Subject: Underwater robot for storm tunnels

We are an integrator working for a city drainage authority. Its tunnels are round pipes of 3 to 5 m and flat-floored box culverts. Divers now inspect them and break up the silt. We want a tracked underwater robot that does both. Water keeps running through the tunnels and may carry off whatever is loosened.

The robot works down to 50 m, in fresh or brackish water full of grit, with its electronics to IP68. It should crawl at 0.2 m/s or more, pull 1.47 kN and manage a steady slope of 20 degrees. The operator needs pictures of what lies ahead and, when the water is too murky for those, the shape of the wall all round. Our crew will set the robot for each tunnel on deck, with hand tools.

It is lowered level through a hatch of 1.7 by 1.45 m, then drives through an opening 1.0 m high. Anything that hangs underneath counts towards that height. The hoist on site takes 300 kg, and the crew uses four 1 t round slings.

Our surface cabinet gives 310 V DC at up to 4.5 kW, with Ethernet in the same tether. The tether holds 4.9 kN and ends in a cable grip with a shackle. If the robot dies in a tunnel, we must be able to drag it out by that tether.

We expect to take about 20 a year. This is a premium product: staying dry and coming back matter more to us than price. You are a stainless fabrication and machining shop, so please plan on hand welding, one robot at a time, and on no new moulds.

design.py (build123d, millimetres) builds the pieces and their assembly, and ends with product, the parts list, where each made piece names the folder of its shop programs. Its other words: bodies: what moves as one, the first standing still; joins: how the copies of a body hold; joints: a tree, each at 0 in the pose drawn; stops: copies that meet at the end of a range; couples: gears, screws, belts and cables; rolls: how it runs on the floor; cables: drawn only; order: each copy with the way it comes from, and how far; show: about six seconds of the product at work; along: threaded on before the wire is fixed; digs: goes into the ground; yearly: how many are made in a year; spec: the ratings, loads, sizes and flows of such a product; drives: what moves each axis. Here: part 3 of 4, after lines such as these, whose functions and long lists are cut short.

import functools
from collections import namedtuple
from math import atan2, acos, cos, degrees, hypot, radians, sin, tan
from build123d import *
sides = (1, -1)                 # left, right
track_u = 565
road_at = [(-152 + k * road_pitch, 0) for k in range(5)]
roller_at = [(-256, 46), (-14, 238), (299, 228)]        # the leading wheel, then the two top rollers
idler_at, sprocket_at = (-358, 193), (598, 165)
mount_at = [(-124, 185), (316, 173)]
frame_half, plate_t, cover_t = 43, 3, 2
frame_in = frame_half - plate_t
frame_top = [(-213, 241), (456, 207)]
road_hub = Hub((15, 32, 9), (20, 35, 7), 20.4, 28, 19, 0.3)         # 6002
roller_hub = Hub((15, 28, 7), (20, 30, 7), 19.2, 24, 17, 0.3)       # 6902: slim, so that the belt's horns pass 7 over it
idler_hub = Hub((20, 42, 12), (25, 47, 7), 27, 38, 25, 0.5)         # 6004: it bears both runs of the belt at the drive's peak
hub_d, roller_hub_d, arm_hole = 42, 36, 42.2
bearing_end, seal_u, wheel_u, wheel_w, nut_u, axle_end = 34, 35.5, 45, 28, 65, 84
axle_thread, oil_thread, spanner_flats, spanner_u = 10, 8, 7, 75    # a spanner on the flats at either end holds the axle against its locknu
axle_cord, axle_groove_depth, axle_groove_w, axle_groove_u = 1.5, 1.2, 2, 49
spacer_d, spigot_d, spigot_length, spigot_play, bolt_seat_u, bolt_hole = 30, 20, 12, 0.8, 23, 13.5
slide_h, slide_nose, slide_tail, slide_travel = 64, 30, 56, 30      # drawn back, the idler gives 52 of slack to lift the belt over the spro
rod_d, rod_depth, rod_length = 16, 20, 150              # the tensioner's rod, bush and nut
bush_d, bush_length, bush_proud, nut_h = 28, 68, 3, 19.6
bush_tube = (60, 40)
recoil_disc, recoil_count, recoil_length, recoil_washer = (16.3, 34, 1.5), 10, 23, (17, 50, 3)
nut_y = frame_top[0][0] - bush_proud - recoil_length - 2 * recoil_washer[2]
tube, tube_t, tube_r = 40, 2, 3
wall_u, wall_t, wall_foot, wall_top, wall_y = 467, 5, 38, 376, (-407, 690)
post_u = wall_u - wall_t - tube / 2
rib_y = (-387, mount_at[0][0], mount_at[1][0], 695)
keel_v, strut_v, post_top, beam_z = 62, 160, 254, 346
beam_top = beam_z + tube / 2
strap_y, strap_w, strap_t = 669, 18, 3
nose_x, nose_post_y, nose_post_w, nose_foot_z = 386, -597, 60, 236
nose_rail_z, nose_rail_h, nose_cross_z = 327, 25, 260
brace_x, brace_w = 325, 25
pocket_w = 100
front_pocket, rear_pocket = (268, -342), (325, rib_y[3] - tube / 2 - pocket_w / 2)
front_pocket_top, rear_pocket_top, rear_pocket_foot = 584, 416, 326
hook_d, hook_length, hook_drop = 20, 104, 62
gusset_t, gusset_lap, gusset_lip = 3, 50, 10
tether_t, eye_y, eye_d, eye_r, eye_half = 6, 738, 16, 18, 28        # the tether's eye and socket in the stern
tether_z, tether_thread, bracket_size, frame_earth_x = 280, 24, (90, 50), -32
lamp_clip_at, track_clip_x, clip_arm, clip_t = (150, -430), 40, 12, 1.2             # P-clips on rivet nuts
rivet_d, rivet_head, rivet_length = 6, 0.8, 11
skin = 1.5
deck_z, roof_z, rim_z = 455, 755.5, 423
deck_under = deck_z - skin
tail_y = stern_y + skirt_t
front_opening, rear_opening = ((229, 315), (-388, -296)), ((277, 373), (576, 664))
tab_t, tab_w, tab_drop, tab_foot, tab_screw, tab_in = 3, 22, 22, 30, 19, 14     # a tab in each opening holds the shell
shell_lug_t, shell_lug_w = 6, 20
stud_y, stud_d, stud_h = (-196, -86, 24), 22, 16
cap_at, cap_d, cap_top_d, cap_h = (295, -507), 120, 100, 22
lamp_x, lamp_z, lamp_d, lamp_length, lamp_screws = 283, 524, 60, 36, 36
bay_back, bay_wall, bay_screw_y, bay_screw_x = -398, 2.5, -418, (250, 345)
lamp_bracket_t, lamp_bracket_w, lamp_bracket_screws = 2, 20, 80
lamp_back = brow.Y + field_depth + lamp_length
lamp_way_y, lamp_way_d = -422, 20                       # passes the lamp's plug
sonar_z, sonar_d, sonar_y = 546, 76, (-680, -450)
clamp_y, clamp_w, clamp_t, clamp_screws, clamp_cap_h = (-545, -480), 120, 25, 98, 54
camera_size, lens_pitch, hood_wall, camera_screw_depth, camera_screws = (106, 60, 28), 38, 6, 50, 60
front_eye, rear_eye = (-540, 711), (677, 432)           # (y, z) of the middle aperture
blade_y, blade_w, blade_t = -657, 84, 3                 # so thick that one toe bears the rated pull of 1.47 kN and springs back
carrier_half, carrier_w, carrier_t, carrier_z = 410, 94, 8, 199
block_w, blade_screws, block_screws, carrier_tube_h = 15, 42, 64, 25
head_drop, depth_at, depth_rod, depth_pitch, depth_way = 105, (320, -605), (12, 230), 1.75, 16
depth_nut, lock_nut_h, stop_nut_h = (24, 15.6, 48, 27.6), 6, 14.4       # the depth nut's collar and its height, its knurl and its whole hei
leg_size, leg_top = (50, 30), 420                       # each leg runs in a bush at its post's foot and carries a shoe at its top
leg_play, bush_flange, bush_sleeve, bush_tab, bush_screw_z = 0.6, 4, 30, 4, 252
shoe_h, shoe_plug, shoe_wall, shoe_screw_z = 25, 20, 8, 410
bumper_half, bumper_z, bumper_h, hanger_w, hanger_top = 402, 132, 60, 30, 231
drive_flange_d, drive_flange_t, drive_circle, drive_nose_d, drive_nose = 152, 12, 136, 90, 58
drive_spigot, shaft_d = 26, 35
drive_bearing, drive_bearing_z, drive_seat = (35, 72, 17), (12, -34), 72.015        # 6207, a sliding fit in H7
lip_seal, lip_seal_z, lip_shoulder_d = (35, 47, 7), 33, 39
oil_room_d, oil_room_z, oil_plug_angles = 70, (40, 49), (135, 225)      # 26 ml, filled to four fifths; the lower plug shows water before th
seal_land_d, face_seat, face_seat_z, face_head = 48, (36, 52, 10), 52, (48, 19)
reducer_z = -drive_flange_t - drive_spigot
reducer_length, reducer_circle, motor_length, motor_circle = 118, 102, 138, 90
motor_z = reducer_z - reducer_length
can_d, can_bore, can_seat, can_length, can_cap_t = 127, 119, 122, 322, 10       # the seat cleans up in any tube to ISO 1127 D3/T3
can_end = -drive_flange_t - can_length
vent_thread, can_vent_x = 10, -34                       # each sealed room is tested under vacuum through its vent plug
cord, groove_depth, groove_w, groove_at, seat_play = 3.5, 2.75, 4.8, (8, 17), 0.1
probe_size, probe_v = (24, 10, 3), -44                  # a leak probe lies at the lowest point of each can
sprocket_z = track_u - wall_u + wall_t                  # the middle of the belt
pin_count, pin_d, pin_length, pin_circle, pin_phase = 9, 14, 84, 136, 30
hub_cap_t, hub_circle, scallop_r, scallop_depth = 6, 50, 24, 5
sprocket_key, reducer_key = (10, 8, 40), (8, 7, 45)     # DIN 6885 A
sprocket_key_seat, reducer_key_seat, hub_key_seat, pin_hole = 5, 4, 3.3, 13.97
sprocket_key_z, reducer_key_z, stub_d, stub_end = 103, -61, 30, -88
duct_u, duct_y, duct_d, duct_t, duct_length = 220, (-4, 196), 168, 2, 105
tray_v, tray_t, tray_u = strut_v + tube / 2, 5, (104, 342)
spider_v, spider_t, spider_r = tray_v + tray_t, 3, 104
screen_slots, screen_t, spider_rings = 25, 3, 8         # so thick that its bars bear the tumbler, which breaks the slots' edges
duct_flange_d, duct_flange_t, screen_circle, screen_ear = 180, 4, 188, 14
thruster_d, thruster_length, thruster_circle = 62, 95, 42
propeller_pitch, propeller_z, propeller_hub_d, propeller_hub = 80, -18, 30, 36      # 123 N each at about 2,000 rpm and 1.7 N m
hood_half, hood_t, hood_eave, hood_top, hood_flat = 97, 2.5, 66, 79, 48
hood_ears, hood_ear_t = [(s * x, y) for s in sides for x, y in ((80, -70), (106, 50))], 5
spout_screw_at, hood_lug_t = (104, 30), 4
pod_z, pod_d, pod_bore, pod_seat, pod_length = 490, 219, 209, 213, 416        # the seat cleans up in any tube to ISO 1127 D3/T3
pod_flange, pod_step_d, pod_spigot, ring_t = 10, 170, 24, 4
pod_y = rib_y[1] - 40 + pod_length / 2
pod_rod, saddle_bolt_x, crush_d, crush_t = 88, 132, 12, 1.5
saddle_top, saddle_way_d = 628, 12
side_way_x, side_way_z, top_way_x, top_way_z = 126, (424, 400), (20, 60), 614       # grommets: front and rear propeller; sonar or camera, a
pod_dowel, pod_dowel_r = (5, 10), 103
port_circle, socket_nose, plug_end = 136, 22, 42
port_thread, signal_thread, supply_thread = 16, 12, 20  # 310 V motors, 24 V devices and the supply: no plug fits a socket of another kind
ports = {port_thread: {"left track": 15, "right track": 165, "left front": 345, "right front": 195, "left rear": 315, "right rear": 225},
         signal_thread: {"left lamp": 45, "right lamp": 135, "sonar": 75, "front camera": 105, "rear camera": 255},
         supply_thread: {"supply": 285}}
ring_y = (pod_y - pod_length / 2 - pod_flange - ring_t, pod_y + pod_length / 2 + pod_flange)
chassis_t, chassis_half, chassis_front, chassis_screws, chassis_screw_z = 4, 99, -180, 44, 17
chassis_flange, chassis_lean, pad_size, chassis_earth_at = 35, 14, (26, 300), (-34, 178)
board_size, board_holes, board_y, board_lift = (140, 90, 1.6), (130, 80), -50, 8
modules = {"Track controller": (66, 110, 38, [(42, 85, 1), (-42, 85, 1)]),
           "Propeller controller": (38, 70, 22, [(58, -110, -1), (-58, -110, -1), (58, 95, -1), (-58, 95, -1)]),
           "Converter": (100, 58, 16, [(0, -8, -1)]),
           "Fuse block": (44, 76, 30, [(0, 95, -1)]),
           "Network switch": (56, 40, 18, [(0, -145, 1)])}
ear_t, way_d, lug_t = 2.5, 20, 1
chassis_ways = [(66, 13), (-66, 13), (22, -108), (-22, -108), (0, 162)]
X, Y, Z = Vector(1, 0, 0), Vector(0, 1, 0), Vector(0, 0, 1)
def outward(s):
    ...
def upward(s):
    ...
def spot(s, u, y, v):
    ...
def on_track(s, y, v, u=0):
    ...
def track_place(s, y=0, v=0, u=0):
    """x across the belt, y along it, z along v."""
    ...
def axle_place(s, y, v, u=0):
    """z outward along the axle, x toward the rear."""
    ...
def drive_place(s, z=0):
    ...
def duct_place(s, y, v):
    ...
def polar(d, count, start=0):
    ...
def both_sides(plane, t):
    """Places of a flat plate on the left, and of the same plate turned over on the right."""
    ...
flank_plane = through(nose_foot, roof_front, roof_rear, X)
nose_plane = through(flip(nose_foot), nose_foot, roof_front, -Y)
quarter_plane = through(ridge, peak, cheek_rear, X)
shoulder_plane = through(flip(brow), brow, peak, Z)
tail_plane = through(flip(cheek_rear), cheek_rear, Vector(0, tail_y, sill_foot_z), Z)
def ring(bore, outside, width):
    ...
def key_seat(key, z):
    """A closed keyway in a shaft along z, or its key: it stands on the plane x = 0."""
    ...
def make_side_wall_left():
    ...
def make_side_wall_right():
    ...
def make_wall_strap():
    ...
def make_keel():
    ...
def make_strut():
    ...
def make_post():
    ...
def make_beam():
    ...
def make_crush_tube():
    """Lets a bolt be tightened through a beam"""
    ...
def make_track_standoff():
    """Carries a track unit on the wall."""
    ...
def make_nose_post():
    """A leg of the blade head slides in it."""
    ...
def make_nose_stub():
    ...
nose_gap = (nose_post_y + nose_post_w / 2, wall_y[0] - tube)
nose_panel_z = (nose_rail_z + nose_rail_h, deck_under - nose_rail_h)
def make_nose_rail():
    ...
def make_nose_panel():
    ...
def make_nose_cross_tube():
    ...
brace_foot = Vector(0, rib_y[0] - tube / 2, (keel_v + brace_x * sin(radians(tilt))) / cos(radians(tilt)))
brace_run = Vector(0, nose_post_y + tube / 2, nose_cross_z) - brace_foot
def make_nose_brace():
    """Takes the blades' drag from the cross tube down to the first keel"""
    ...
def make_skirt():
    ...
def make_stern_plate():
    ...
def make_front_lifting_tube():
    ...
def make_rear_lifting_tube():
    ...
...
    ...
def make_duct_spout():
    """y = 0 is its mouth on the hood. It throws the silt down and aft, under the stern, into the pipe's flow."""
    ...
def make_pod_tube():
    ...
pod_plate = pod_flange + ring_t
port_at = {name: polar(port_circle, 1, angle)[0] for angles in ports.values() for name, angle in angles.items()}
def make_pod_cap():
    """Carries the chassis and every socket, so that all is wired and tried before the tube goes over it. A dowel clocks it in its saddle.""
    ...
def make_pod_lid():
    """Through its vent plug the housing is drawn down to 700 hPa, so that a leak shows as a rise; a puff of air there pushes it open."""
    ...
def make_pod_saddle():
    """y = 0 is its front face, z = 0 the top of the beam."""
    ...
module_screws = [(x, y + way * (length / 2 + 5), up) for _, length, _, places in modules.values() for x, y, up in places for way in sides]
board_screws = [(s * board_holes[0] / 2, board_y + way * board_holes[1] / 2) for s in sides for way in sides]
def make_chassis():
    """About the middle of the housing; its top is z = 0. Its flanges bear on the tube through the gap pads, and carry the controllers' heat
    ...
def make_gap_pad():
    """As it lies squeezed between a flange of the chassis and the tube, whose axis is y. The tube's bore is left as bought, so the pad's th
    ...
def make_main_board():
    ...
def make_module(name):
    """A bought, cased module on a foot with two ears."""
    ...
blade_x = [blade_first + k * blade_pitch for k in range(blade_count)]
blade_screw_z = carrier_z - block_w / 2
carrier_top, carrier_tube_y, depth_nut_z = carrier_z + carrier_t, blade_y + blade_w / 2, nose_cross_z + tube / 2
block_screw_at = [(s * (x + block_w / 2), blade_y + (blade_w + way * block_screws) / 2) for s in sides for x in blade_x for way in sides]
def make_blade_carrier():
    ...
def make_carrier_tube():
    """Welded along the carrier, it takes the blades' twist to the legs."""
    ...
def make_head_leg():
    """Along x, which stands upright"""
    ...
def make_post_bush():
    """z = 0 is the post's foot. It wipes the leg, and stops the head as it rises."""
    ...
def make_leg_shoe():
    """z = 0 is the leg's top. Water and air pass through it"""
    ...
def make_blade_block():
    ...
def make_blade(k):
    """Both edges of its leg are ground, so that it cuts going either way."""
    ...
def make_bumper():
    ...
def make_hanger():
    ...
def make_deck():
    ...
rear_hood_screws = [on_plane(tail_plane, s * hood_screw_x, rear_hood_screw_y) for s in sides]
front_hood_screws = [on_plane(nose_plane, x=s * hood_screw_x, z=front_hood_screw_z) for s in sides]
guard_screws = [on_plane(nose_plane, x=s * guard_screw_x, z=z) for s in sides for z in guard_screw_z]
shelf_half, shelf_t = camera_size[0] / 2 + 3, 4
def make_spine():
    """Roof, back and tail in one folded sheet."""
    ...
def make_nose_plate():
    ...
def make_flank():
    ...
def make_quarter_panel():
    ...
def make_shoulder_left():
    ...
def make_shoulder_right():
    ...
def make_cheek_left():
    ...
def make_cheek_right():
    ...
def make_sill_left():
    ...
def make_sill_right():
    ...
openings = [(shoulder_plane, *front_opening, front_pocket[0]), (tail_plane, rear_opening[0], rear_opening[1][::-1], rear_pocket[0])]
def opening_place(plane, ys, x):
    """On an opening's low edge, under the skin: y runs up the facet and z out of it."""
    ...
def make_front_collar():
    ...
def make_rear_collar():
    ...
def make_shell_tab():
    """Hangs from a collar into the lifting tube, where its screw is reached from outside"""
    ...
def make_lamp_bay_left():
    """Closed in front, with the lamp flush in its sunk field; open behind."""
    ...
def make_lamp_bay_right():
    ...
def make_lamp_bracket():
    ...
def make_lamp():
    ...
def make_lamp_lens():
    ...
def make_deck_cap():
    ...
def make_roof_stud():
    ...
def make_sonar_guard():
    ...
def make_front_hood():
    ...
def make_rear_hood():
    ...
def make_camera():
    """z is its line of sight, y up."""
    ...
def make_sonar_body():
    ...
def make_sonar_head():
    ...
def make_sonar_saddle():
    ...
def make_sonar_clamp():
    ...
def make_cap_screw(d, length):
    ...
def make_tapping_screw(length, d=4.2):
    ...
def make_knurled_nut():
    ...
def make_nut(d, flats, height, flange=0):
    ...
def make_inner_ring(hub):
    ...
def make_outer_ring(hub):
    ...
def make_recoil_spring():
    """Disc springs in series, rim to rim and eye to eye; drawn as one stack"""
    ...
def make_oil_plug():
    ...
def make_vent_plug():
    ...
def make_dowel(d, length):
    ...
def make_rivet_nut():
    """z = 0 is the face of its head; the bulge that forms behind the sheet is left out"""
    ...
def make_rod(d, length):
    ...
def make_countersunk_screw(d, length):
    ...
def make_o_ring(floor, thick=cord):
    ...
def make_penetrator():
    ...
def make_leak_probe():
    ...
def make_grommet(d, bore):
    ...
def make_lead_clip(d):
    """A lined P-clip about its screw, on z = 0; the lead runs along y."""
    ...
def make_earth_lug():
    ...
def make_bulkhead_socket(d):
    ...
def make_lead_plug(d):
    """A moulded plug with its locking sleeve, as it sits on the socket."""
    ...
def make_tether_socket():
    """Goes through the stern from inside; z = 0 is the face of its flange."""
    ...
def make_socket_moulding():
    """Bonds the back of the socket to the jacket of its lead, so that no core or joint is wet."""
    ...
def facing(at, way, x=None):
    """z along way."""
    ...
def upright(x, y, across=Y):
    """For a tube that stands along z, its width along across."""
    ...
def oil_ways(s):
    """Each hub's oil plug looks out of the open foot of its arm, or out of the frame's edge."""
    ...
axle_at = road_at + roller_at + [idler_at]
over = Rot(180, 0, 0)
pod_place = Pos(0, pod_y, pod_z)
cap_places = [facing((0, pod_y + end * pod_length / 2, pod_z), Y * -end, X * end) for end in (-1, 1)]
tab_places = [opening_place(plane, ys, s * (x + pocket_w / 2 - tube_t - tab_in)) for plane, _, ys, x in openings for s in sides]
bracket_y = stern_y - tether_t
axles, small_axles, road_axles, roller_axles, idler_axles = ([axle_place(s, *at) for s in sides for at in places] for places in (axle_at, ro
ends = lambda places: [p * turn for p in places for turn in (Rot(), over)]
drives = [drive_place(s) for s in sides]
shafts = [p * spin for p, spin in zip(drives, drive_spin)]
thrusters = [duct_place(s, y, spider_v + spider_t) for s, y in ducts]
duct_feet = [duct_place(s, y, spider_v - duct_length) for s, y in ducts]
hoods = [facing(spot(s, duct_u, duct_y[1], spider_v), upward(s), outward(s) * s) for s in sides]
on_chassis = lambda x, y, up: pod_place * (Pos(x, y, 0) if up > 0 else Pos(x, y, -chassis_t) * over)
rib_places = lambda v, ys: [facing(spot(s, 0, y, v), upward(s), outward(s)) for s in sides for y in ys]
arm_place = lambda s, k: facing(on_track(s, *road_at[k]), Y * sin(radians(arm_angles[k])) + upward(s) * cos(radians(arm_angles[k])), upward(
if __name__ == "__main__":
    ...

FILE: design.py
    blade_places = [Pos(0, blade_y + blade_w / 2, 0) * Rot(0, 0, turn) for turn in (0, 180)]
    cameras = [facing((0, y - way * hood_wall, z), Y * way, X * -way) for (y, z), way in ((front_eye, -1), (rear_eye, 1))]
    lamps = [facing((s * lamp_x, lamp_back, lamp_z), -Y, X) for s in sides]
    pockets = [(s * x, y, top) for (x, y), top in ((front_pocket, front_pocket_top), (rear_pocket, rear_pocket_top)) for s in sides]
    on_cap = lambda x, z: cap_places[1] * Pos(x, z, -pod_plate) * over
    sockets = {size: [on_cap(*port_at[name]) for name in angles] for size, angles in ports.items()}
    hubs = lambda places: [facing(on_track(s, *at), outward(s), way) for s in sides for at, way in zip(axle_at, oil_ways(s)) if at in places]
    on_ends = lambda places, u: [p * Pos(Z=u) for p in ends(places)]
    on_rods = lambda *ys: [facing(on_track(s, y, idler_at[1]), Y) for s in sides for y in ys]
    oil_plugs = [facing(on_track(s, *at) + way * (r - 0.5), way) for s in sides for at, way, r in zip(axle_at, oil_ways(s), [hub_d / 2] * 5 + [roller_hub_d / 2] * 3 + [slide_nose])]
    drive_plugs = [p * Rot(0, 0, angle) * facing((drive_nose_d / 2 - 0.5, 0, oil_plug_z), X) for p in drives for angle in oil_plug_angles]
    on_posts = lambda y, z: [Vector(s * nose_x, nose_post_y + y, z) for s in sides]
    on_depth_rods = lambda z: [Pos(s * depth_at[0], depth_at[1], z) for s in sides]
    shell_screws = [p * Pos(0, tab_screw, tab_t - tab_drop) for p in tab_places]
    earths = [on_chassis(*chassis_earth_at, -1) * Rot(0, 0, 90), facing((frame_earth_x, bracket_y, tether_z), -Y, -X), on_cap(0, 0) * Rot(0, 0, 90)]
    lamp_clips = [facing((s * lamp_clip_at[0], lamp_clip_at[1], deck_under - rivet_head), -Z, Y) for s in sides]
    track_clips = [facing((s * (track_clip_x + clip_arm), rib_y[2] + tube / 2 + rivet_head, beam_z), Y, X * -s) for s in sides]
    copies = lambda piece, places: [place * piece for place in places]
    m8_nut = make_nut(8, 13, 9.2)

    assembly = Compound(children=[
        Location() * make_side_wall_left(),  # Side wall left-1
        Location() * make_side_wall_right(),  # Side wall right-1
        *copies(make_wall_strap(), [facing(spot(s, wall_u, strap_y, wall_foot), outward(s), Y * s) for s in sides]),  # Wall strap
        *copies(make_post(), [facing(spot(s, post_u, y, 0), outward(s), upward(s)) for s in sides for y in rib_y]),  # Post
        *copies(make_keel(), rib_places(keel_v, rib_y)),  # Keel
        *copies(make_strut(), rib_places(strut_v, rib_y[:3])),  # Strut
        *copies(make_beam(), [Pos(0, y, beam_z) for y in rib_y]),  # Beam
        *copies(make_crush_tube(), [Pos(s * saddle_bolt_x, y, beam_top - tube) for y in rib_y[1:3] for s in sides]),  # Crush tube
        *copies(make_track_standoff(), [axle_place(s, *at, wall_u - track_u) for s in sides for at in mount_at]),  # Track standoff
        *copies(make_nose_stub(), [upright(s * nose_x, wall_y[0] - tube / 2) for s in sides]),  # Nose stub
        *copies(make_nose_rail(), [Pos(s * nose_x, 0, z + nose_rail_h / 2) * Rot(0, 0, 90) for s in sides for z in (nose_rail_z, nose_panel_z[1])]),  # Nose rail
        *copies(make_nose_post(), [upright(s * nose_x, nose_post_y) for s in sides]),  # Nose post
        *copies(make_nose_panel(), [facing((s * (nose_x + 13), sum(nose_gap) / 2, sum(nose_panel_z) / 2), X * s, Y) for s in sides]),  # Nose panel
        Pos(0, nose_post_y, nose_cross_z) * make_nose_cross_tube(),  # Nose cross tube-1
        *copies(make_nose_brace(), [facing(brace_foot + X * s * brace_x, brace_run.cross(X), brace_run) for s in sides]),  # Nose brace
        Location() * make_skirt(),  # Skirt-1
        Location() * make_stern_plate(),  # Stern plate-1
        *copies(make_front_lifting_tube(), [Pos(Z=beam_top) * upright(x, y, X) for x, y, _ in pockets[:2]]),  # Front lifting tube
        *copies(make_rear_lifting_tube(), [Pos(Z=rear_pocket_foot) * upright(x, y, X) for x, y, _ in pockets[2:]]),  # Rear lifting tube
        *copies(make_hook_bar(), [facing((x, y, top - hook_drop), X) for x, y, top in pockets]),  # Hook bar
        *copies(make_lifting_gusset(), [Plane.YZ.offset(x + dx).location for x, _, _ in pockets[:2] for dx in (-pocket_w / 2 - gusset_t, pocket_w / 2)]),  # Lifting gusset
        *copies(make_shell_lug(), [p * Pos(0, tab_screw, -tab_drop - shell_lug_t) * Rot(0, 0, turn) for p, turn in zip(tab_places, (0, 180, 180, 0))]),  # Shell lug
        Plane.YZ.offset(-tether_t / 2).location * make_tether_eye(),  # Tether eye-1
        Pos(Z=beam_z) * Rot(0, 0, 90) * make_tether_tie(),  # Tether tie-1
        facing((0, bracket_y, tether_z), Y, X) * make_tether_bracket(),  # Tether bracket-1
        facing((0, bracket_y, tether_z), Y, X) * make_tether_socket(),  # Tether socket-1
        facing((0, bracket_y, tether_z), Y, X) * make_socket_moulding(),  # Socket moulding-1
        facing((0, tail_y, tether_z), Y, X) * make_nut(tether_thread, 32, 8),  # Socket nut-1
        *copies(make_earth_lug(), earths),  # Earth lug
        *copies(make_cap_screw(4, 6), [p * Pos(Z=lug_t) for p in earths]),  # Earth screw
        *copies(make_rivet_nut(), lamp_clips + track_clips),  # Rivet nut
        *copies(make_lead_clip(6), lamp_clips),  # Lamp lead clip
        *copies(make_lead_clip(8), track_clips),  # Track lead clip
        *copies(make_cap_screw(4, 12), [p * Pos(Z=clip_t) for p in lamp_clips + track_clips]),  # Clip screw

        *copies(make_track_plate(), [track_place(s, u=s * x) * Plane.YZ.location for s in sides for x in (-frame_half, frame_in)]),  # Track plate
        *copies(make_front_wheel_arm(), [arm_place(s, 0) for s in sides]),  # Front wheel arm
        *copies(make_wheel_arm(), [arm_place(s, k) for s in sides for k in range(1, 5)]),  # Wheel arm
        *copies(make_front_cover(), map(track_place, sides)),  # Front cover
        *copies(make_middle_cover(), map(track_place, sides)),  # Middle cover
        *copies(make_rear_cover(), map(track_place, sides)),  # Rear cover
        *copies(make_notch_cover(), [track_place(s, y) for s in sides for y, _ in road_at[1:4]]),  # Notch cover
        *copies(make_frame_spacer(), [axle_place(s, *at) for s in sides for at in mount_at]),  # Frame spacer
        *copies(make_cap_screw(12, 80), [axle_place(s, *at, bolt_seat_u) for s in sides for at in mount_at]),  # Track bolt
        *copies(make_bolt_cap(), [axle_place(s, *at, frame_half) for s in sides for at in mount_at]),  # Bolt cap
        *copies(make_guide_bush(), on_rods(frame_top[0][0] - bush_proud)),  # Guide bush
        *copies(make_bush_carrier(), [track_place(s, frame_top[0][0] + cover_t + bush_tube[0] / 2, idler_at[1]) for s in sides]),  # Bush carrier
        *copies(make_nut_keeper(), map(track_place, sides)),  # Nut keeper
        *copies(make_idler_guide(), [track_place(s, v=guide_v) * Rot(0, 0, 90) for s in sides]),  # Idler guide
        *copies(make_idler_slide(), [facing(on_track(s, *idler_at), outward(s) * s, Y) for s in sides]),  # Idler slide
        *copies(make_rod(rod_d, rod_length), [facing(on_track(s, idler_at[0] + slide_tail - rod_depth, idler_at[1]), -Y) for s in sides]),  # Tension rod
        *copies(make_nut(rod_d, 24, nut_h), [facing(on_track(s, nut_y, idler_at[1]), -Y, upward(s)) for s in sides]),  # Tension nut
        *copies(ring(*recoil_washer), on_rods(nut_y, nut_y + recoil_washer[2] + recoil_length)),  # Recoil washer
        *copies(make_recoil_spring(), on_rods(nut_y + recoil_washer[2])),  # Recoil spring
        *copies(make_wheel_hub(), hubs(road_at)),  # Wheel hub
        *copies(make_roller_hub(), hubs(roller_at)),  # Roller hub
        *copies(make_oil_plug(), oil_plugs + drive_plugs),  # Oil plug
        *copies(make_axle(), road_axles),  # Axle
        *copies(make_roller_axle(), roller_axles),  # Roller axle
        *copies(make_idler_axle(), idler_axles),  # Idler axle

        *copies(make_inner_ring(road_hub), on_ends(road_axles, bearing_u(road_hub))),  # Wheel bearing inner
        *copies(make_outer_ring(road_hub), on_ends(road_axles, bearing_u(road_hub))),  # Wheel bearing outer
        *copies(make_inner_ring(roller_hub), on_ends(roller_axles, bearing_u(roller_hub))),  # Roller bearing inner
        *copies(make_outer_ring(roller_hub), on_ends(roller_axles, bearing_u(roller_hub))),  # Roller bearing outer
        *copies(make_inner_ring(idler_hub), on_ends(idler_axles, bearing_u(idler_hub))),  # Idler bearing inner
        *copies(make_outer_ring(idler_hub), on_ends(idler_axles, bearing_u(idler_hub))),  # Idler bearing outer
        *copies(ring(*road_hub.seal), on_ends(road_axles, seal_u)),  # Wheel seal
        *copies(ring(*roller_hub.seal), on_ends(roller_axles, seal_u)),  # Roller seal
        *copies(ring(*idler_hub.seal), on_ends(idler_axles, seal_u)),  # Idler seal
        *copies(make_o_ring(axle_groove_d(road_hub), axle_cord), on_ends(small_axles, axle_groove_u)),  # Axle O-ring
        *copies(make_o_ring(axle_groove_d(idler_hub), axle_cord), on_ends(idler_axles, axle_groove_u)),  # Idler O-ring
        *copies(make_wheel_sleeve(), ends(small_axles)),  # Wheel sleeve
        *copies(make_idler_sleeve(), ends(idler_axles)),  # Idler sleeve
        *copies(make_road_wheel(), ends(road_axles)),  # Road wheel
        *copies(make_roller(), ends(roller_axles)),  # Roller
        *copies(make_idler(), ends(idler_axles)),  # Idler
        *copies(make_nut(axle_thread, 15, 8, 22), on_ends(axles, nut_u)),  # Wheel nut
        track_place(1) * make_belt_left(),  # Belt left-1
        track_place(-1) * make_belt_right(),  # Belt right-1

        *copies(make_bearing_housing(), drives),  # Bearing housing
        *copies(make_cap_screw(8, 16), [p * Pos(x, y, wall_t) for p in drives for x, y in polar(drive_circle, 4, 45)]),  # Drive screw
        *copies(make_drive_shaft(), shafts),  # Drive shaft
        *copies(ring(shaft_d, 47, drive_bearing[2]), [p * Pos(Z=z) for p in drives for z in drive_bearing_z]),  # Drive bearing inner
        *copies(ring(47.2, *drive_bearing[1:]), [p * Pos(Z=z) for p in drives for z in drive_bearing_z]),  # Drive bearing outer
        *copies(make_bearing_spacer(), [p * Pos(Z=shaft_collar[0] + 0.1) for p in drives]),  # Bearing spacer
        *copies(ring(*lip_seal), [p * Pos(Z=lip_seal_z) for p in drives]),  # Lip seal
        *copies(ring(*face_seat), [p * Pos(Z=face_seat_z) for p in drives]),  # Face seal seat
        *copies(ring(shaft_d - 0.07, *face_head), [p * Pos(Z=face_z) for p in drives]),  # Face seal head
        *copies(key_seat(sprocket_key, 0), [p * Pos(shaft_d / 2 - sprocket_key_seat, 0, sprocket_key_z) for p in shafts]),  # Sprocket key
        *copies(key_seat(reducer_key, 0), [p * Pos(stub_d / 2 - reducer_key_seat, 0, reducer_key_z) for p in shafts]),  # Reducer key
        *copies(make_sprocket(), [p * Pos(Z=sprocket_z) for p in shafts]),  # Sprocket
        *copies(make_sprocket_pin(), [p * Pos(x, y, sprocket_z) for p in shafts for x, y in polar(pin_circle, pin_count)]),  # Sprocket pin
        *copies(make_hub_cap(), [p * Pos(Z=shaft_end) for p in shafts]),  # Hub cap
        *copies(make_cap_screw(5, 16), [p * Pos(x, y, shaft_end + hub_cap_t) for p in shafts for x, y in polar(hub_circle, 6, 30)]),  # Hub screw
        *copies(make_cap_screw(8, 20), [p * Pos(Z=shaft_end + hub_cap_t) for p in shafts]),  # Shaft screw
        *copies(make_reducer_case(), [p * Pos(Z=reducer_z) for p in drives]),  # Reducer case
        *copies(make_reducer_output(), [p * Pos(Z=reducer_z) for p in shafts]),  # Reducer output
        *copies(make_reducer_input(), [p * Pos(Z=reducer_z) for p in drives]),  # Reducer input
        *copies(make_cap_screw(6, 20), [p * Pos(x, y, reducer_z - 8) * over for p in drives for x, y in polar(reducer_circle, 4)]),  # Reducer screw
        *copies(make_motor_stator(), [p * Pos(Z=motor_z) for p in drives]),  # Motor stator
        *copies(make_motor_rotor(), [p * Pos(Z=motor_z) for p in drives]),  # Motor rotor
        *copies(make_cap_screw(5, 20), [p * Pos(x, y, motor_z - 8) * over for p in drives for x, y in polar(motor_circle, 4, 45)]),  # Motor screw
        *copies(make_o_ring(can_seat - 2 * groove_depth), [p * Pos(Z=z) for p in drives for z in [-drive_flange_t - g for g in groove_at] + [can_end + g for g in groove_at]]),  # Can O-ring
        *copies(make_motor_can(), [p * Pos(Z=can_end) for p in drives]),  # Motor can
        *copies(make_can_cap(), [p * Pos(Z=can_end) for p in drives]),  # Can cap
        *copies(make_leak_probe(), [drive_place(s, can_end) * Pos(Y=s * probe_v) for s in sides]),  # Leak probe
        *copies(make_penetrator(), [p * Pos(Z=can_end - can_cap_t) * over for p in drives]),  # Penetrator
        *copies(make_vent_plug(), [p * Pos(can_vent_x, 0, can_end - can_cap_t) * over for p in drives] + [cap_places[0] * Pos(Z=-pod_plate) * over]),  # Vent plug
        *copies(make_rod(6, 355), [p * Pos(x, y, -2) for p in drives for x, y in can_rods]),  # Can rod
        *copies(make_nut(6, 10, 7), [p * Pos(x, y, can_end - can_cap_t) * over for p in drives for x, y in can_rods]),  # Can nut

        *copies(make_duct_tray(), both_sides(Plane(duct_place(1, sum(duct_y) / 2, tray_v)), tray_t)),  # Duct tray
        *copies(make_duct(), duct_feet),  # Duct
        *copies(make_duct_flange(), duct_feet),  # Duct flange
        *copies(make_screen(), [p * Pos(Z=-screen_t) for p in duct_feet]),  # Screen
        *copies(make_cap_screw(5, 8), [p * Pos(x, y, -screen_t) * over for p in duct_feet for x, y in polar(screen_circle, 3)]),  # Screen screw
        *copies(make_spider(), [p * Pos(Z=-spider_t) for p in thrusters]),  # Spider
        *copies(make_motor_sleeve(), thrusters),  # Motor sleeve
        *copies(make_cap_screw(5, 8), [p * Pos(x, y) for p in thrusters for x, y in polar(2 * spider_r, 3)]),  # Spider screw
        *copies(make_thruster_motor(), thrusters),  # Thruster motor
        *copies(make_thruster_rotor(), thrusters),  # Thruster rotor
        *copies(make_cap_screw(5, 10), [p * Pos(x, y, -spider_t) * over for p in thrusters for x, y in polar(thruster_circle, 3, 60)]),  # Thruster screw
        *copies(make_propeller(), [p * Pos(Z=propeller_z) for p in thrusters]),  # Propeller
        *copies(make_nut(8, 13, 8, 18), [p * Pos(Z=propeller_seat) * over for p in thrusters]),  # Propeller nut
        *copies(make_duct_hood(), hoods),  # Duct hood
        *copies(make_cap_screw(5, 10), [p * Pos(x, y, hood_ear_t) for p in hoods for x, y in hood_ears]),  # Duct hood screw
        *copies(make_duct_spout(), [p * Pos(Y=hood_half) for p in hoods]),  # Duct spout
        *copies(make_tapping_screw(16), [p * facing((s * spout_screw_at[0], hood_half - hood_lug_t, spout_screw_at[1]), -Y) for p in hoods for s in sides]),  # Spout screw

        facing((0, pod_y - pod_length / 2, pod_z), Y) * make_pod_tube(),  # Pod tube-1
        cap_places[1] * make_pod_cap(),  # Pod cap-1
        cap_places[0] * make_pod_lid(),  # Pod lid-1
        cap_places[1] * Pos(0, pod_dowel_r, -pod_plate) * make_dowel(*pod_dowel),  # Pod dowel-1
        *copies(make_o_ring(pod_seat - 2 * groove_depth), [p * Pos(Z=z) for p in cap_places for z in groove_at]),  # Pod O-ring
        *copies(make_bulkhead_socket(port_thread), sockets[port_thread]),  # Bulkhead socket
        *copies(make_lead_plug(port_thread), sockets[port_thread]),  # Lead plug
        *copies(make_bulkhead_socket(signal_thread), sockets[signal_thread]),  # Signal socket
        *copies(make_lead_plug(signal_thread), sockets[signal_thread]),  # Signal plug
        *copies(make_bulkhead_socket(supply_thread), sockets[supply_thread]),  # Supply socket
        *copies(make_lead_plug(supply_thread), sockets[supply_thread]),  # Supply plug
        *copies(make_pod_saddle(), [Pos(0, y, beam_top) for y in ring_y]),  # Pod saddle
        *copies(make_rod(8, 470), [facing((s * pod_rod, pod_y + 235, pod_z + up * pod_rod), Y) for s in sides for up in sides]),  # Pod rod
        *copies(m8_nut, [facing((s * pod_rod, y, pod_z + up * pod_rod), Y * way) for y, way in ((ring_y[0], -1), (ring_y[1] + ring_t, 1)) for s in sides for up in sides]),  # Pod nut
        *copies(make_cap_screw(8, 55), [Pos(s * saddle_bolt_x, y, beam_top + ring_t) for y in rib_y[1:3] for s in sides]),  # Saddle bolt
        *copies(m8_nut, [Pos(s * saddle_bolt_x, y, beam_top - tube) * over for y in rib_y[1:3] for s in sides]),  # Saddle nut
        *copies(make_grommet(saddle_way_d, 7.2), [facing((s * x, y, top_way_z), -Y) for y in ring_y for s in sides for x in top_way_x]
                + [facing((s * side_way_x, ring_y[1], z), -Y) for s in sides for z in side_way_z]),  # Saddle grommet
        pod_place * make_chassis(),  # Chassis-1
        *copies(make_gap_pad(), [pod_place * Rot(0, 0, turn) * Rot(0, chassis_lean, 0) for turn in (0, 180)]),  # Gap pad
        *copies(make_grommet(way_d, 17), [pod_place * Pos(x, y) for x, y in chassis_ways]),  # Chassis grommet
        *copies(make_cap_screw(5, 10), [pod_place * facing((s * chassis_screws / 2, pod_length / 2 - chassis_t, chassis_screw_z), -Y) for s in sides]),  # Chassis screw
        *copies(make_module("Track controller"), [on_chassis(*at) for at in modules["Track controller"][3]]),  # Track controller
        *copies(make_module("Propeller controller"), [on_chassis(*at) for at in modules["Propeller controller"][3]]),  # Propeller controller
        on_chassis(*modules["Converter"][3][0]) * make_module("Converter"),  # Converter-1
        on_chassis(*modules["Fuse block"][3][0]) * make_module("Fuse block"),  # Fuse block-1
        on_chassis(*modules["Network switch"][3][0]) * make_module("Network switch"),  # Network switch-1
        *copies(make_cap_screw(3, 6), [on_chassis(*at) * Pos(Z=ear_t) for at in module_screws]),  # Module screw
        *copies(ring(3, 4.2, board_lift + chassis_t), [pod_place * Pos(x, y, -chassis_t) for x, y in board_screws]),  # Board pillar
        pod_place * Pos(0, board_y, board_lift) * make_main_board(),  # Main board-1
        *copies(make_cap_screw(3, 6), [pod_place * Pos(x, y, board_lift + board_size[2]) for x, y in board_screws]),  # Board screw

        Pos(Z=carrier_z) * make_blade_carrier(),  # Blade carrier-1
        Pos(0, carrier_tube_y, carrier_top + carrier_tube_h / 2) * make_carrier_tube(),  # Carrier tube-1
        *copies(make_head_leg(), [upright(s * nose_x, nose_post_y) for s in sides]),  # Head leg
        *copies(make_post_bush(), map(Pos, on_posts(0, nose_foot_z))),  # Post bush
        *copies(make_cap_screw(5, 8), [facing(p, Y) for p in on_posts(nose_post_w / 2 + bush_tab, bush_screw_z)]),  # Bush screw
        *copies(make_leg_shoe(), map(Pos, on_posts(0, leg_top))),  # Leg shoe
        *copies(make_tapping_screw(9.5, 2.9), [facing(p, Y) for p in on_posts(leg_size[0] / 2, shoe_screw_z)]),  # Shoe screw
        *copies(make_rod(*depth_rod), on_depth_rods(carrier_top + depth_rod[1])),  # Depth rod
        *copies(make_knurled_nut(), on_depth_rods(depth_nut_z)),  # Depth nut
        *copies(make_nut(depth_rod[0], 18, lock_nut_h), on_depth_rods(depth_nut_z + depth_nut[3])),  # Lock nut
        *copies(make_nut(depth_rod[0], 18, stop_nut_h), on_depth_rods(depth_nut_z + depth_nut[3] + lock_nut_h + head_drop)),  # Stop nut
        *copies(make_blade_block(), [p * Pos(x + block_w / 2, 0, blade_screw_z) for p in blade_places for x in blade_x]),  # Blade block
        *copies(make_blade(0), blade_places),  # Blade A
        *copies(make_blade(1), blade_places),  # Blade B
        *copies(make_blade(2), blade_places),  # Blade C
        *copies(make_blade(3), blade_places),  # Blade D
        *copies(make_blade(4), blade_places),  # Blade E
        *copies(make_blade(5), blade_places),  # Blade F
        *copies(make_blade(6), blade_places),  # Blade G
        *copies(make_cap_screw(6, 16), [p * facing((x - blade_t, s * blade_screws / 2, blade_screw_z), -X) for p in blade_places for x in blade_x for s in sides]),  # Blade screw
        *copies(make_hanger(), [upright(s * (bumper_half - hanger_w / 2), blade_y - tube / 2) for s in sides]),  # Hanger
        Pos(0, blade_y - tube / 2, bumper_z + bumper_h / 2) * make_bumper(),  # Bumper-1
        *copies(make_cap_screw(6, 25), [Pos(x, y, carrier_z - block_w) * over for x, y in block_screw_at]),  # Block screw

        Location() * make_deck(),  # Deck-1
        Location() * make_spine(),  # Spine-1
        nose_plane.location * make_nose_plate(),  # Nose plate-1
        *copies(make_flank(), both_sides(flank_plane, skin)),  # Flank
        *copies(make_quarter_panel(), both_sides(quarter_plane, skin)),  # Quarter panel
        Location() * make_shoulder_left(),  # Shoulder left-1
        Location() * make_shoulder_right(),  # Shoulder right-1
        Location() * make_cheek_left(),  # Cheek left-1
        Location() * make_cheek_right(),  # Cheek right-1
        Location() * make_sill_left(),  # Sill left-1
        Location() * make_sill_right(),  # Sill right-1
        *copies(make_front_collar(), [opening_place(shoulder_plane, openings[0][2], s * sum(front_opening[0]) / 2) for s in sides]),  # Front collar
        *copies(make_rear_collar(), [opening_place(tail_plane, openings[1][2], s * sum(rear_opening[0]) / 2) for s in sides]),  # Rear collar
        *copies(make_shell_tab(), tab_places),  # Shell tab
        *copies(ring(6.4, 12, 1.6), shell_screws),  # Shell washer
        *copies(make_cap_screw(6, 12), [p * Pos(Z=1.6) for p in shell_screws]),  # Shell screw
        Location() * make_lamp_bay_left(),  # Lamp bay left-1
        Location() * make_lamp_bay_right(),  # Lamp bay right-1
        *copies(make_tapping_screw(13), [Pos(s * x, bay_screw_y, deck_under) * over for s in sides for x in bay_screw_x]),  # Bay screw
        *copies(make_grommet(lamp_way_d, 7), [Pos(s * lamp_x, lamp_way_y, deck_under) * over for s in sides]),  # Deck grommet
        *copies(make_lamp(), lamps),  # Lamp
        *copies(make_lamp_lens(), [p * Pos(Z=lamp_length - 2) for p in lamps]),  # Lamp lens
        *copies(make_lamp_bracket(), lamps),  # Lamp bracket
        *copies(make_cap_screw(4, 10), [p * Pos(s * lamp_screws / 2, 0, -lamp_bracket_t) * over for p in lamps for s in sides]),  # Lamp screw
        *copies(make_tapping_screw(13), [p * Pos(s * lamp_bracket_screws / 2, 0, -lamp_bracket_t) * over for p in lamps for s in sides]),  # Bracket screw
        *copies(make_deck_cap(), [Pos(s * cap_at[0], cap_at[1], deck_z) for s in sides]),  # Deck cap
        *copies(make_cap_screw(6, 16), [Pos(s * cap_at[0], cap_at[1], deck_under) * over for s in sides]),  # Deck cap screw
        *copies(make_roof_stud(), [Pos(0, y, roof_z + skin) for y in stud_y]),  # Roof stud
        *copies(make_cap_screw(6, 10), [Pos(0, y, roof_z) * over for y in stud_y]),  # Stud screw
        Location() * make_sonar_guard(),  # Sonar guard-1
        *copies(make_tapping_screw(16), [facing(p, -nose_plane.z_dir) for p in guard_screws]),  # Guard screw
        Location() * make_front_hood(),  # Front hood-1
        Location() * make_rear_hood(),  # Rear hood-1
        *copies(make_tapping_screw(13), [facing(p, -plane.z_dir) for plane, spots in ((nose_plane, front_hood_screws), (tail_plane, rear_hood_screws)) for p in spots]),  # Hood screw
        *copies(make_camera(), cameras),  # Camera
        *copies(make_countersunk_screw(4, 10), [p * facing((s * camera_screws / 2, -camera_size[2] / 2 - shelf_t, hood_wall - camera_screw_depth), -Y) for p in cameras for s in sides]),  # Camera screw
        *copies(make_sonar_saddle(), [facing((0, y, sonar_z), Y, X) for y in clamp_y]),  # Sonar saddle
        *copies(make_sonar_clamp(), [facing((0, y, sonar_z), -Y, X) for y in clamp_y]),  # Sonar clamp
        *copies(make_cap_screw(6, 110), [Pos(s * clamp_screws / 2, y, deck_under) * over for y in clamp_y for s in sides]),  # Clamp screw
        facing((0, sonar_y[0], sonar_z), -Y) * make_sonar_body(),  # Sonar body-1
        facing((0, sonar_y[0], sonar_z), -Y) * make_sonar_head(),  # Sonar head-1
    ])


# ================================================================ the product
YELLOW, GREY, DARK, LIGHT, STEEL = "#ffd226 paint", "#58585a paint", "#2c2c2e paint", "#cfcfcf paint", "stainless steel"
made_of = {
    ("stainless steel 316", DARK): ["Side wall left", "Side wall right", "Wall strap", "Post", "Keel", "Strut", "Beam", "Crush tube", "Track standoff", "Front lifting tube", "Rear lifting tube", "Hook bar",
                                    "Lifting gusset", "Shell lug", "Tether eye", "Tether tie", "Tether bracket", "Duct tray", "Duct", "Duct flange", "Nut keeper", "Idler guide", "Idler slide", "Nose brace", "Carrier tube"],
    ("stainless steel 316", GREY): ["Nose stub", "Nose rail", "Nose post", "Nose panel", "Head leg", "Nose cross tube", "Skirt", "Stern plate", "Blade carrier", "Blade block", "Hanger", "Bumper", "Nose plate"],
    ("stainless steel 316", LIGHT): ["Track plate", "Front wheel arm", "Wheel arm", "Front cover", "Middle cover", "Rear cover", "Notch cover", "Frame spacer", "Guide bush", "Bush carrier", "Wheel hub", "Roller hub"],
    ("stainless steel 316", YELLOW): ["Deck", "Spine", "Flank", "Quarter panel", "Shoulder left", "Shoulder right", "Cheek left", "Cheek right", "Sill left", "Sill right", "Front collar", "Rear collar", "Shell tab"],
    ("stainless steel 316", STEEL): ["Axle", "Roller axle", "Idler axle", "Bearing housing", "Bearing spacer", "Drive shaft", "Motor can", "Can cap", "Screen", "Spider", "Motor sleeve", "Pod tube", "Pod cap", "Pod lid", "Pod saddle", "Lamp bracket"],
    ("stainless steel 420", STEEL): ["Wheel sleeve", "Idler sleeve"],
    ("stainless steel 316", "blackened steel"): ["Sprocket", "Sprocket pin", "Hub cap", "Roof stud"],
    ("stainless spring steel 301", "blackened steel"): [f"Blade {letter}" for letter in "ABCDEFG"],
    ("acetal (POM)", "#d8d8d8 plastic"): ["Road wheel", "Roller", "Bolt cap"],
    ("acetal (POM)", "#2c2c2e plastic"): ["Idler", "Deck cap", "Sonar saddle", "Sonar clamp"],
    ("PA12", "#58585a plastic"): ["Sonar guard", "Front hood", "Rear hood"],
    ("PA12", "#1c1c1c plastic"): ["Lamp bay left", "Lamp bay right", "Propeller", "Duct hood", "Duct spout", "Post bush", "Leg shoe"],
    ("aluminium 5052-H32", "aluminium"): ["Chassis"],
    ("FR4", "green"): ["Main board"]}
# Every machine screw and tie rod that has no locknut goes in with medium threadlocker, which also keeps A4 from seizing. The blades' screws are A4-80.
standard = {"Track bolt": "ISO4762 M12x80", "Tension rod": "ROD M16x150", "Tension nut": "ISO7040 M16", "Earth screw": "ISO4762 M4x6", "Clip screw": "ISO4762 M4x12",
            "Drive screw": "ISO4762 M8x16", "Hub screw": "ISO4762 M5x16", "Shaft screw": "ISO4762 M8x20", "Reducer screw": "ISO4762 M6x20", "Motor screw": "ISO4762 M5x20",
            "Can rod": "ROD M6x355", "Can nut": "ISO7040 M6", "Spider screw": "ISO4762 M5x8", "Thruster screw": "ISO4762 M5x10",
            "Screen screw": "ISO4762 M5x8", "Duct hood screw": "ISO4762 M5x10", "Spout screw": "TAPPING 4.2x16", "Pod rod": "ROD M8x470", "Pod nut": "ISO7040 M8",
            "Saddle bolt": "ISO4762 M8x55", "Saddle nut": "ISO7040 M8", "Chassis screw": "ISO4762 M5x10", "Module screw": "ISO4762 M3x6", "Board screw": "ISO4762 M3x6",
            "Blade screw": "ISO4762 M6x16", "Bush screw": "ISO4762 M5x8", "Shoe screw": "TAPPING 2.9x9.5", "Depth rod": "ROD M12x230", "Depth nut": "DIN466 M12", "Lock nut": "ISO4035 M12",
            "Stop nut": "ISO7040 M12", "Bracket screw": "TAPPING 4.2x13", "Board pillar": "STANDOFF M3x12", "Pod dowel": "ISO2338 5x10", "Shell screw": "ISO4762 M6x12", "Bay screw": "TAPPING 4.2x13", "Lamp screw": "ISO4762 M4x10",
            "Deck cap screw": "ISO4762 M6x16", "Stud screw": "ISO4762 M6x10", "Guard screw": "TAPPING 4.2x16", "Hood screw": "TAPPING 4.2x13", "Camera screw": "ISO10642 M4x10", "Block screw": "ISO4762 M6x25", "Clamp screw": "ISO4762 M6x110",
            **{f"{kind} bearing {half}": f"BEARING {size}" for kind, size in (("Wheel", 6002), ("Roller", 6902), ("Idler", 6004)) for half in ("inner", "outer")}, "Shell washer": "ISO7089 M6"}


def thread(d, pitch, start, end, male=False):
    return {"male": male, "d": d, "pitch": pitch, "from": list(start), "to": list(end)}


def unit(name, material, finish, grams, *threads):
    return {"bought": name, "material": material, "finish": finish, "grams": grams, **({"threads": list(threads)} if threads else {})}


A4, BLACK = "stainless steel 316", "black plastic"
REDUCER = "planetary reducer 100:1, 90 frame, hollow keyed output 30, 110 N m rated, 220 N m peak"
MOTOR = "brushless servo motor 310 V 750 W 3000 rpm 2.4 N m, 80 frame, with 24 V power-off brake and encoder"
THRUSTER = "oil-filled brushless thruster motor 310 V 700 W 3000 rpm, 50 m"
SONAR = "ring-scanning profiling sonar 24 V 8 W, 360 deg, with stepper motor, 50 m"
LAMP = "underwater LED lamp 24 V 20 W, 50 m"
FACE_SEAL = "short mechanical shaft seal 35, silicon carbide faces, wave spring, 29 fitted, 10 bar"
TRACK = "corded rubber track 150 wide, endless, 46 pitches of 56.2, with a glass-fibre rod in each lug and fabric-faced drive horns of 80 Shore A"
TETHER_SOCKET = "underwater flange socket M24, 600 V 25 A with Ethernet and an earthed shell, moulded onto its lead, 60 bar"


def connector(socket, plug, d, rating, grams):
    return {socket: unit(f"underwater bulkhead socket M{d}x1.5 with face O-ring, keyed, {rating}", A4, STEEL, grams[0],
                         thread(d, 1.5, (0, 0, 0), (0, 0, -pod_plate), True), thread(d, 1, (0, 0, socket_nose), (0, 0, 8), True)),
            plug: unit(f"underwater cable plug, keyed, with locking sleeve M{d}x1, {rating}", "acetal (POM)", BLACK, grams[1], thread(d, 1, (0, 0, 9), (0, 0, socket_nose)))}


units = {
    "Belt left": unit(TRACK + ", left", "rubber NR", "#333333 rubber", 4400), "Belt right": unit(TRACK + ", right", "rubber NR", "#333333 rubber", 4400),
    **{f"{kind} seal": unit("pressure shaft seal {}x{}x{} NBR with dirt lip and stainless spring, 10 bar".format(*hub.seal), "rubber NBR", "black rubber", grams)
       for kind, hub, grams in (("Wheel", road_hub, 8), ("Roller", roller_hub, 6), ("Idler", idler_hub, 14))},
    "Axle O-ring": {"bought": f"ORING 12.5x{axle_cord}", "material": "rubber NBR"}, "Idler O-ring": {"bought": f"ORING 17.5x{axle_cord}", "material": "rubber NBR"},
    "Recoil spring": unit("stack of ten stainless disc springs DIN 2093 34x16.3x1.5 in series, 25.5 free, 1.1 kN at 23", "stainless spring steel 301", STEEL, 82),
    "Recoil washer": unit("large washer ISO 7093 M16, 17x50x3, A4", A4, STEEL, 41),
    "Oil plug": unit("screw plug DIN 906 M8x1 with thread sealant, A4", A4, STEEL, 2.5, thread(oil_thread, 1, (0, 0, 0), (0, 0, -8), True)),
    "Vent plug": unit("vent and vacuum test plug M10x1 with face O-ring, 60 bar", A4, STEEL, 16, thread(vent_thread, 1, (0, 0, 0), (0, 0, -10), True)),
    "Wheel nut": unit("flanged locknut M10, A4", A4, STEEL, 11, thread(10, 1.5, (0, 0, 0), (0, 0, 8))),
    "Propeller nut": unit("flanged locknut M8, A4", A4, STEEL, 7, thread(8, 1.25, (0, 0, 0), (0, 0, 8))),
    "Drive bearing inner": unit("ball bearing 6207, 35x72x17", "stainless steel 420", STEEL, 100), "Drive bearing outer": unit("ball bearing 6207, 35x72x17", "stainless steel 420", STEEL, 190),
    "Lip seal": unit("pressure shaft seal 35x47x7 NBR, 10 bar", "rubber NBR", "black rubber", 11),
    "Leak probe": unit("self-adhesive leak probe, two electrodes under a wick", "PA6", "grey plastic", 1),
    "Face seal seat": unit(FACE_SEAL, A4, "dark grey plastic", 38), "Face seal head": unit(FACE_SEAL, A4, STEEL, 80),
    "Sprocket key": unit("parallel key DIN 6885 A 10x8x40", A4, STEEL, 24), "Reducer key": unit("parallel key DIN 6885 A 8x7x45", A4, STEEL, 19),
    "Reducer case": unit(REDUCER, "steel C45", "blackened steel", 2600, *[thread(5, 0.8, (x, y, -reducer_length), (x, y, 14 - reducer_length)) for x, y in polar(motor_circle, 4, 45)]),
    "Reducer output": unit(REDUCER, "steel C45", "steel", 750), "Reducer input": unit(REDUCER, "steel C45", "steel", 450),
    "Motor stator": unit(MOTOR, "aluminium 6061-T6", "black paint", 2500), "Motor rotor": unit(MOTOR, "steel C45", "steel", 800),
    "Can O-ring": {"bought": f"ORING 115x{cord}", "material": "rubber NBR"}, "Pod O-ring": {"bought": f"ORING 205x{cord}", "material": "rubber NBR"},
    "Thruster motor": unit(THRUSTER, A4, "black paint", 1000, *[thread(5, 0.8, (x, y, 0), (x, y, 10)) for x, y in polar(thruster_circle, 3, 60)]),
    "Thruster rotor": unit(THRUSTER, A4, STEEL, 340, thread(8, 1.25, (0, 0, propeller_seat + 2), (0, 0, propeller_seat - 14), True)),
    "Penetrator": unit("potted cable gland M16x1.5 with face O-ring, 60 bar", A4, STEEL, 50, thread(port_thread, 1.5, (0, 0, 0), (0, 0, -10), True)),
    # Sockets of one size carry the same supply on the same contacts.
    **connector("Bulkhead socket", "Lead plug", port_thread, "12 contacts, 600 V, 10 A each", (45, 20)),
    **connector("Signal socket", "Signal plug", signal_thread, "6 contacts, 60 V, 4 A each", (25, 10)),
    **connector("Supply socket", "Supply plug", supply_thread, "3 contacts of 600 V 25 A and 4 for Ethernet", (75, 32)),
    "Chassis grommet": unit("push-in grommet for a 20 mm hole", "rubber EPDM", "black rubber", 1), "Deck grommet": unit("slit push-in grommet for a 20 mm hole and a 6 mm lead", "rubber EPDM", "black rubber", 2.4),
    "Tether socket": unit(TETHER_SOCKET, A4, STEEL, 120, thread(tether_thread, 1.5, (0, 0, 0), (0, 0, 30), True)), "Socket moulding": unit(TETHER_SOCKET, "TPU", "black rubber", 35),
    "Socket nut": unit("locknut M24x1.5, A4", A4, STEEL, 28, thread(tether_thread, 1.5, (0, 0, 0), (0, 0, 8))),
    "Saddle grommet": unit("slit push-in grommet for a 12 mm hole", "rubber EPDM", "black rubber", 0.7),
    "Lamp lead clip": unit("rubber-lined P-clip 6 x 12, A4", A4, STEEL, 4), "Track lead clip": unit("rubber-lined P-clip 8 x 12, A4", A4, STEEL, 5),
    "Rivet nut": unit("blind rivet nut M4, flat head, for a 6 mm hole, A4", A4, STEEL, 1.5, thread(4, 0.7, (0, 0, -5), (0, 0, -rivet_length))),
    "Earth lug": unit("crimp ring terminal M4, 2.5 mm2, for the earth wire", "copper", "tin", 1),
    "Gap pad": unit("self-adhesive thermal gap pad 26 x 300, 3 W/m K, with a slip film on its free face; 4 thick in a 209 bore, else 2.5 to 5.5 in steps of 0.5, the next size 0.3 or more over the measured gap", "silicone", "grey rubber", 80),

    "Track controller": unit("servo controller module, 310 V DC, 5 A peak, with a settable current limit, brake output, leak input, isolated 24 V logic and RS-485 port", "aluminium 6061-T6", "black paint", 350),
    "Propeller controller": unit("brushless controller module, 310 V DC, 5 A, isolated 24 V logic and RS-485 port", "aluminium 6061-T6", "blue paint", 110),
    "Converter": unit("isolated DC-DC converter 310 V DC to 24 V, 200 W", "aluminium 6061-T6", "aluminium", 220),
    "Fuse block": unit("fused distribution block 600 V 25 A, 7 ways", "PA6-GF30 V0", "grey plastic", 120),
    "Network switch": unit("Ethernet switch module, 5 ports, with power to the cameras and two RS-485 serial ports, 24 V 2 W", "aluminium 6061-T6", "black paint", 50),
    "Lamp": unit(LAMP, "aluminium 6061-T6", "black paint", 210, *[thread(4, 0.7, (s * lamp_screws / 2, 0, 0), (s * lamp_screws / 2, 0, 9)) for s in sides]),
    "Lamp lens": unit(LAMP, "glass", "white plastic", 14),
    "Camera": unit("underwater 4K network camera with three ports, 24 V 5 W, 50 m", "aluminium 6061-T6", "black paint", 330,
                   *[thread(4, 0.7, *[(s * camera_screws / 2, y - camera_size[2] / 2, hood_wall - camera_screw_depth) for y in (0, 9)]) for s in sides]),
    "Sonar body": unit(SONAR, "aluminium 6061-T6", "black paint", 1500), "Sonar head": unit(SONAR, "PC", "#b02a2e plastic", 160)}
pieces = {name: {"folder": name.lower().replace(" ", "_"), "material": material, "finish": finish} for (material, finish), names in made_of.items() for name in names}
pieces |= {name: {"bought": size, "material": "stainless steel 420" if "BEARING" in size else A4, "finish": STEEL} for name, size in standard.items()} | units
for name in ("Axle", "Roller axle", "Idler axle"):
    pieces[name]["threads"] = [thread(axle_thread, 1.5, (0, 0, s * axle_end), (0, 0, s * (nut_u - 1.5)), True) for s in sides]
pieces["Bearing housing"]["threads"] = [thread(6, 1, (x, y, 0), (x, y, -drive_flange_t)) for x, y in can_rods]


def named(name, *numbers):
    return [f"{name}-{n}" for n in numbers]


def lot(name, k, size=1):
    """The k-th lot of that many copies."""
    return named(name, *range(k * size + 1, (k + 1) * size + 1))


def joined(how, first, second):
    return [[a, b, how] for a in first for b in second]


def paired(how, first, second):
    return [[a, b, how] for a, b in zip(first, second)]


def put(what, way=None, travel=400):
    step = {"put": [what] if isinstance(what, str) else what}
    return step if way is None else step | {"from": list(way), "travel": travel}


def led(what, *moves):
    return {"put": [what] if isinstance(what, str) else what, "path": [list(move) for move in moves]}


def group(name, *steps):
    return {"group": name, "steps": list(steps)}


def hinge(name, at, axis, on="hull"):
    return {"name": name, "type": "hinge", "on": on, "moves": name, "at": list(at), "axis": list(axis)}


hands = ("left", "right")
wheel_names = [f"road wheel {k + 1}" for k in range(5)] + ["leading wheel", "front roller", "rear roller", "idler"]
bodies, joins, joints, couples, drives, order = {"hull": []}, [], [], [], [], []

# ---- hull, shell and blade head; all welds are TIG
for k, (s, hand) in enumerate(zip(sides, hands)):
    wall, posts, keels, struts = [f"Side wall {hand}-1"], lot("Post", k, 4), lot("Keel", k, 4), lot("Strut", k, 3)
    stub, post, rails = lot("Nose stub", k), lot("Nose post", k), lot("Nose rail", k, 2)
    joins += paired("weld", posts, keels) + paired("weld", posts, struts) + paired("weld", posts, lot("Beam", 0, 4))
    joins += joined("weld", wall, posts + lot("Wall strap", k) + lot("Track standoff", k, 2))
    joins += joined("weld", stub, [posts[0], *wall, *rails]) + joined("weld", post, [*rails, "Nose cross tube-1", "Skirt-1"]) + joined("weld", lot("Nose panel", k), rails)
    joins += joined("weld", ["Stern plate-1"], [posts[3], keels[3]]) + joined("weld", lot("Duct tray", k), struts[1:] + lot("Duct", k, 2)) + paired("weld", lot("Duct", k, 2), lot("Duct flange", k, 2))
    joins += joined("weld", lot("Front lifting tube", k), ["Beam-1", f"Hook bar-{k + 1}", f"Shell lug-{k + 1}"]) + joined("weld", lot("Lifting gusset", k, 2), ["Beam-1", *lot("Front lifting tube", k)])
    joins += joined("weld", lot("Rear lifting tube", k), ["Beam-4", posts[3], f"Hook bar-{k + 3}", f"Shell lug-{k + 3}"]) + joined("weld", lot("Nose brace", k), ["Nose cross tube-1", keels[0]])
    flank, quarter, shoulder, cheek, sill = f"Flank-{k + 1}", f"Quarter panel-{k + 1}", f"Shoulder {hand}-1", f"Cheek {hand}-1", f"Sill {hand}-1"
    joins += joined("weld", [flank], ["Deck-1", "Nose plate-1", "Spine-1", shoulder]) + joined("weld", [quarter], ["Spine-1", shoulder, cheek])
    joins += joined("weld", [cheek], [shoulder, sill]) + joined("weld", [sill], ["Deck-1", "Spine-1"])
    joins += joined("weld", lot("Front collar", k), [shoulder, f"Shell tab-{k + 1}"]) + joined("weld", lot("Rear collar", k), ["Spine-1", f"Shell tab-{k + 3}"])
    joins += joined("weld", lot("Hanger", k), ["Bumper-1", "Blade carrier-1"]) + joined("weld", lot("Head leg", k), ["Blade carrier-1", "Carrier tube-1"]) + joined("weld", lot("Depth rod", k), ["Carrier tube-1"])
joins += paired("weld", lot("Keel", 0, 4), lot("Keel", 1, 4)) + paired("weld", lot("Strut", 0, 3), lot("Strut", 1, 3)) + joined("weld", ["Blade carrier-1"], ["Carrier tube-1"])
joins += joined("weld", ["Beam-4"], ["Tether eye-1", "Tether tie-1", "Stern plate-1"]) + joined("weld", ["Beam-3"], ["Tether tie-1"]) + joined("weld", ["Stern plate-1"], ["Tether bracket-1"])
joins += joined("crimp", ["Deck-1"], lot("Rivet nut", 0, 2)) + joined("crimp", ["Beam-3"], lot("Rivet nut", 1, 2))
joins += joined("weld", ["Nose plate-1"], ["Deck-1", "Spine-1"]) + joined("weld", ["Beam-2"], lot("Crush tube", 0, 2)) + joined("weld", ["Beam-3"], lot("Crush tube", 1, 2))
joins += paired("weld", lot("Spider", 0, 4), lot("Motor sleeve", 0, 4)) + joined("press", ["Chassis-1"], lot("Board pillar", 0, 4))

for k, (s, hand) in enumerate(zip(sides, hands)):
    order += [group(f"{hand} duct bank", put(lot("Duct tray", k)), put(lot("Duct", k, 2), -upward(s), 150), put(lot("Duct flange", k, 2), -upward(s), 50))]
order += [put(lot("Keel", 0, 4)), put(lot("Keel", 1, 4), -X, 100)]
order += [put(lot("Post", k, 4), outward(s), 100) for k, s in enumerate(sides)]
order += [put(f"Strut-{n}", Y * way, 1200) for n, way in ((2, -1), (5, -1), (3, 1), (6, 1), (1, -1), (4, -1))]
order += [put(f"@{hand} duct bank", upward(s), 400) for s, hand in zip(sides, hands)]
order += [put(f"Beam-{n}", Y * way, 500) for n, way in ((2, -1), (3, 1), (1, -1), (4, 1))] + [put(lot("Crush tube", 0, 4), Z, 60)]
for k, (s, hand) in enumerate(zip(sides, hands)):
    order += [put(f"Side wall {hand}-1", outward(s), 200), put(lot("Track standoff", k, 2) + lot("Wall strap", k), outward(s), 100)]
order += [put(lot("Front lifting tube", 0, 2) + lot("Rear lifting tube", 0, 2), Z, 200), put(named("Hook bar", 1), X, 250), put(named("Hook bar", 2), -X, 250),
          put(named("Hook bar", 3), -X, 200), put(named("Hook bar", 4), X, 200), put(lot("Lifting gusset", 0, 4), Y, 100), put(lot("Shell lug", 0, 4), Z, 80),
          put("Tether tie-1", Z, 100), put("Tether eye-1", Y, 100), group("stern", put("Stern plate-1"), put("Tether bracket-1", -Y, 50)), put("@stern", Y, 100),
          put(lot("Nose stub", 0, 2), -Y, 100), put(lot("Nose rail", 0, 4), -Y, 100), put(lot("Nose panel", 0, 2), -Y, 200), put(lot("Nose post", 0, 2), -Y, 100),
          put("Nose cross tube-1", -Y, 100), put(lot("Nose brace", 0, 2), -Z, 250), put("Skirt-1", -Y, 200)]
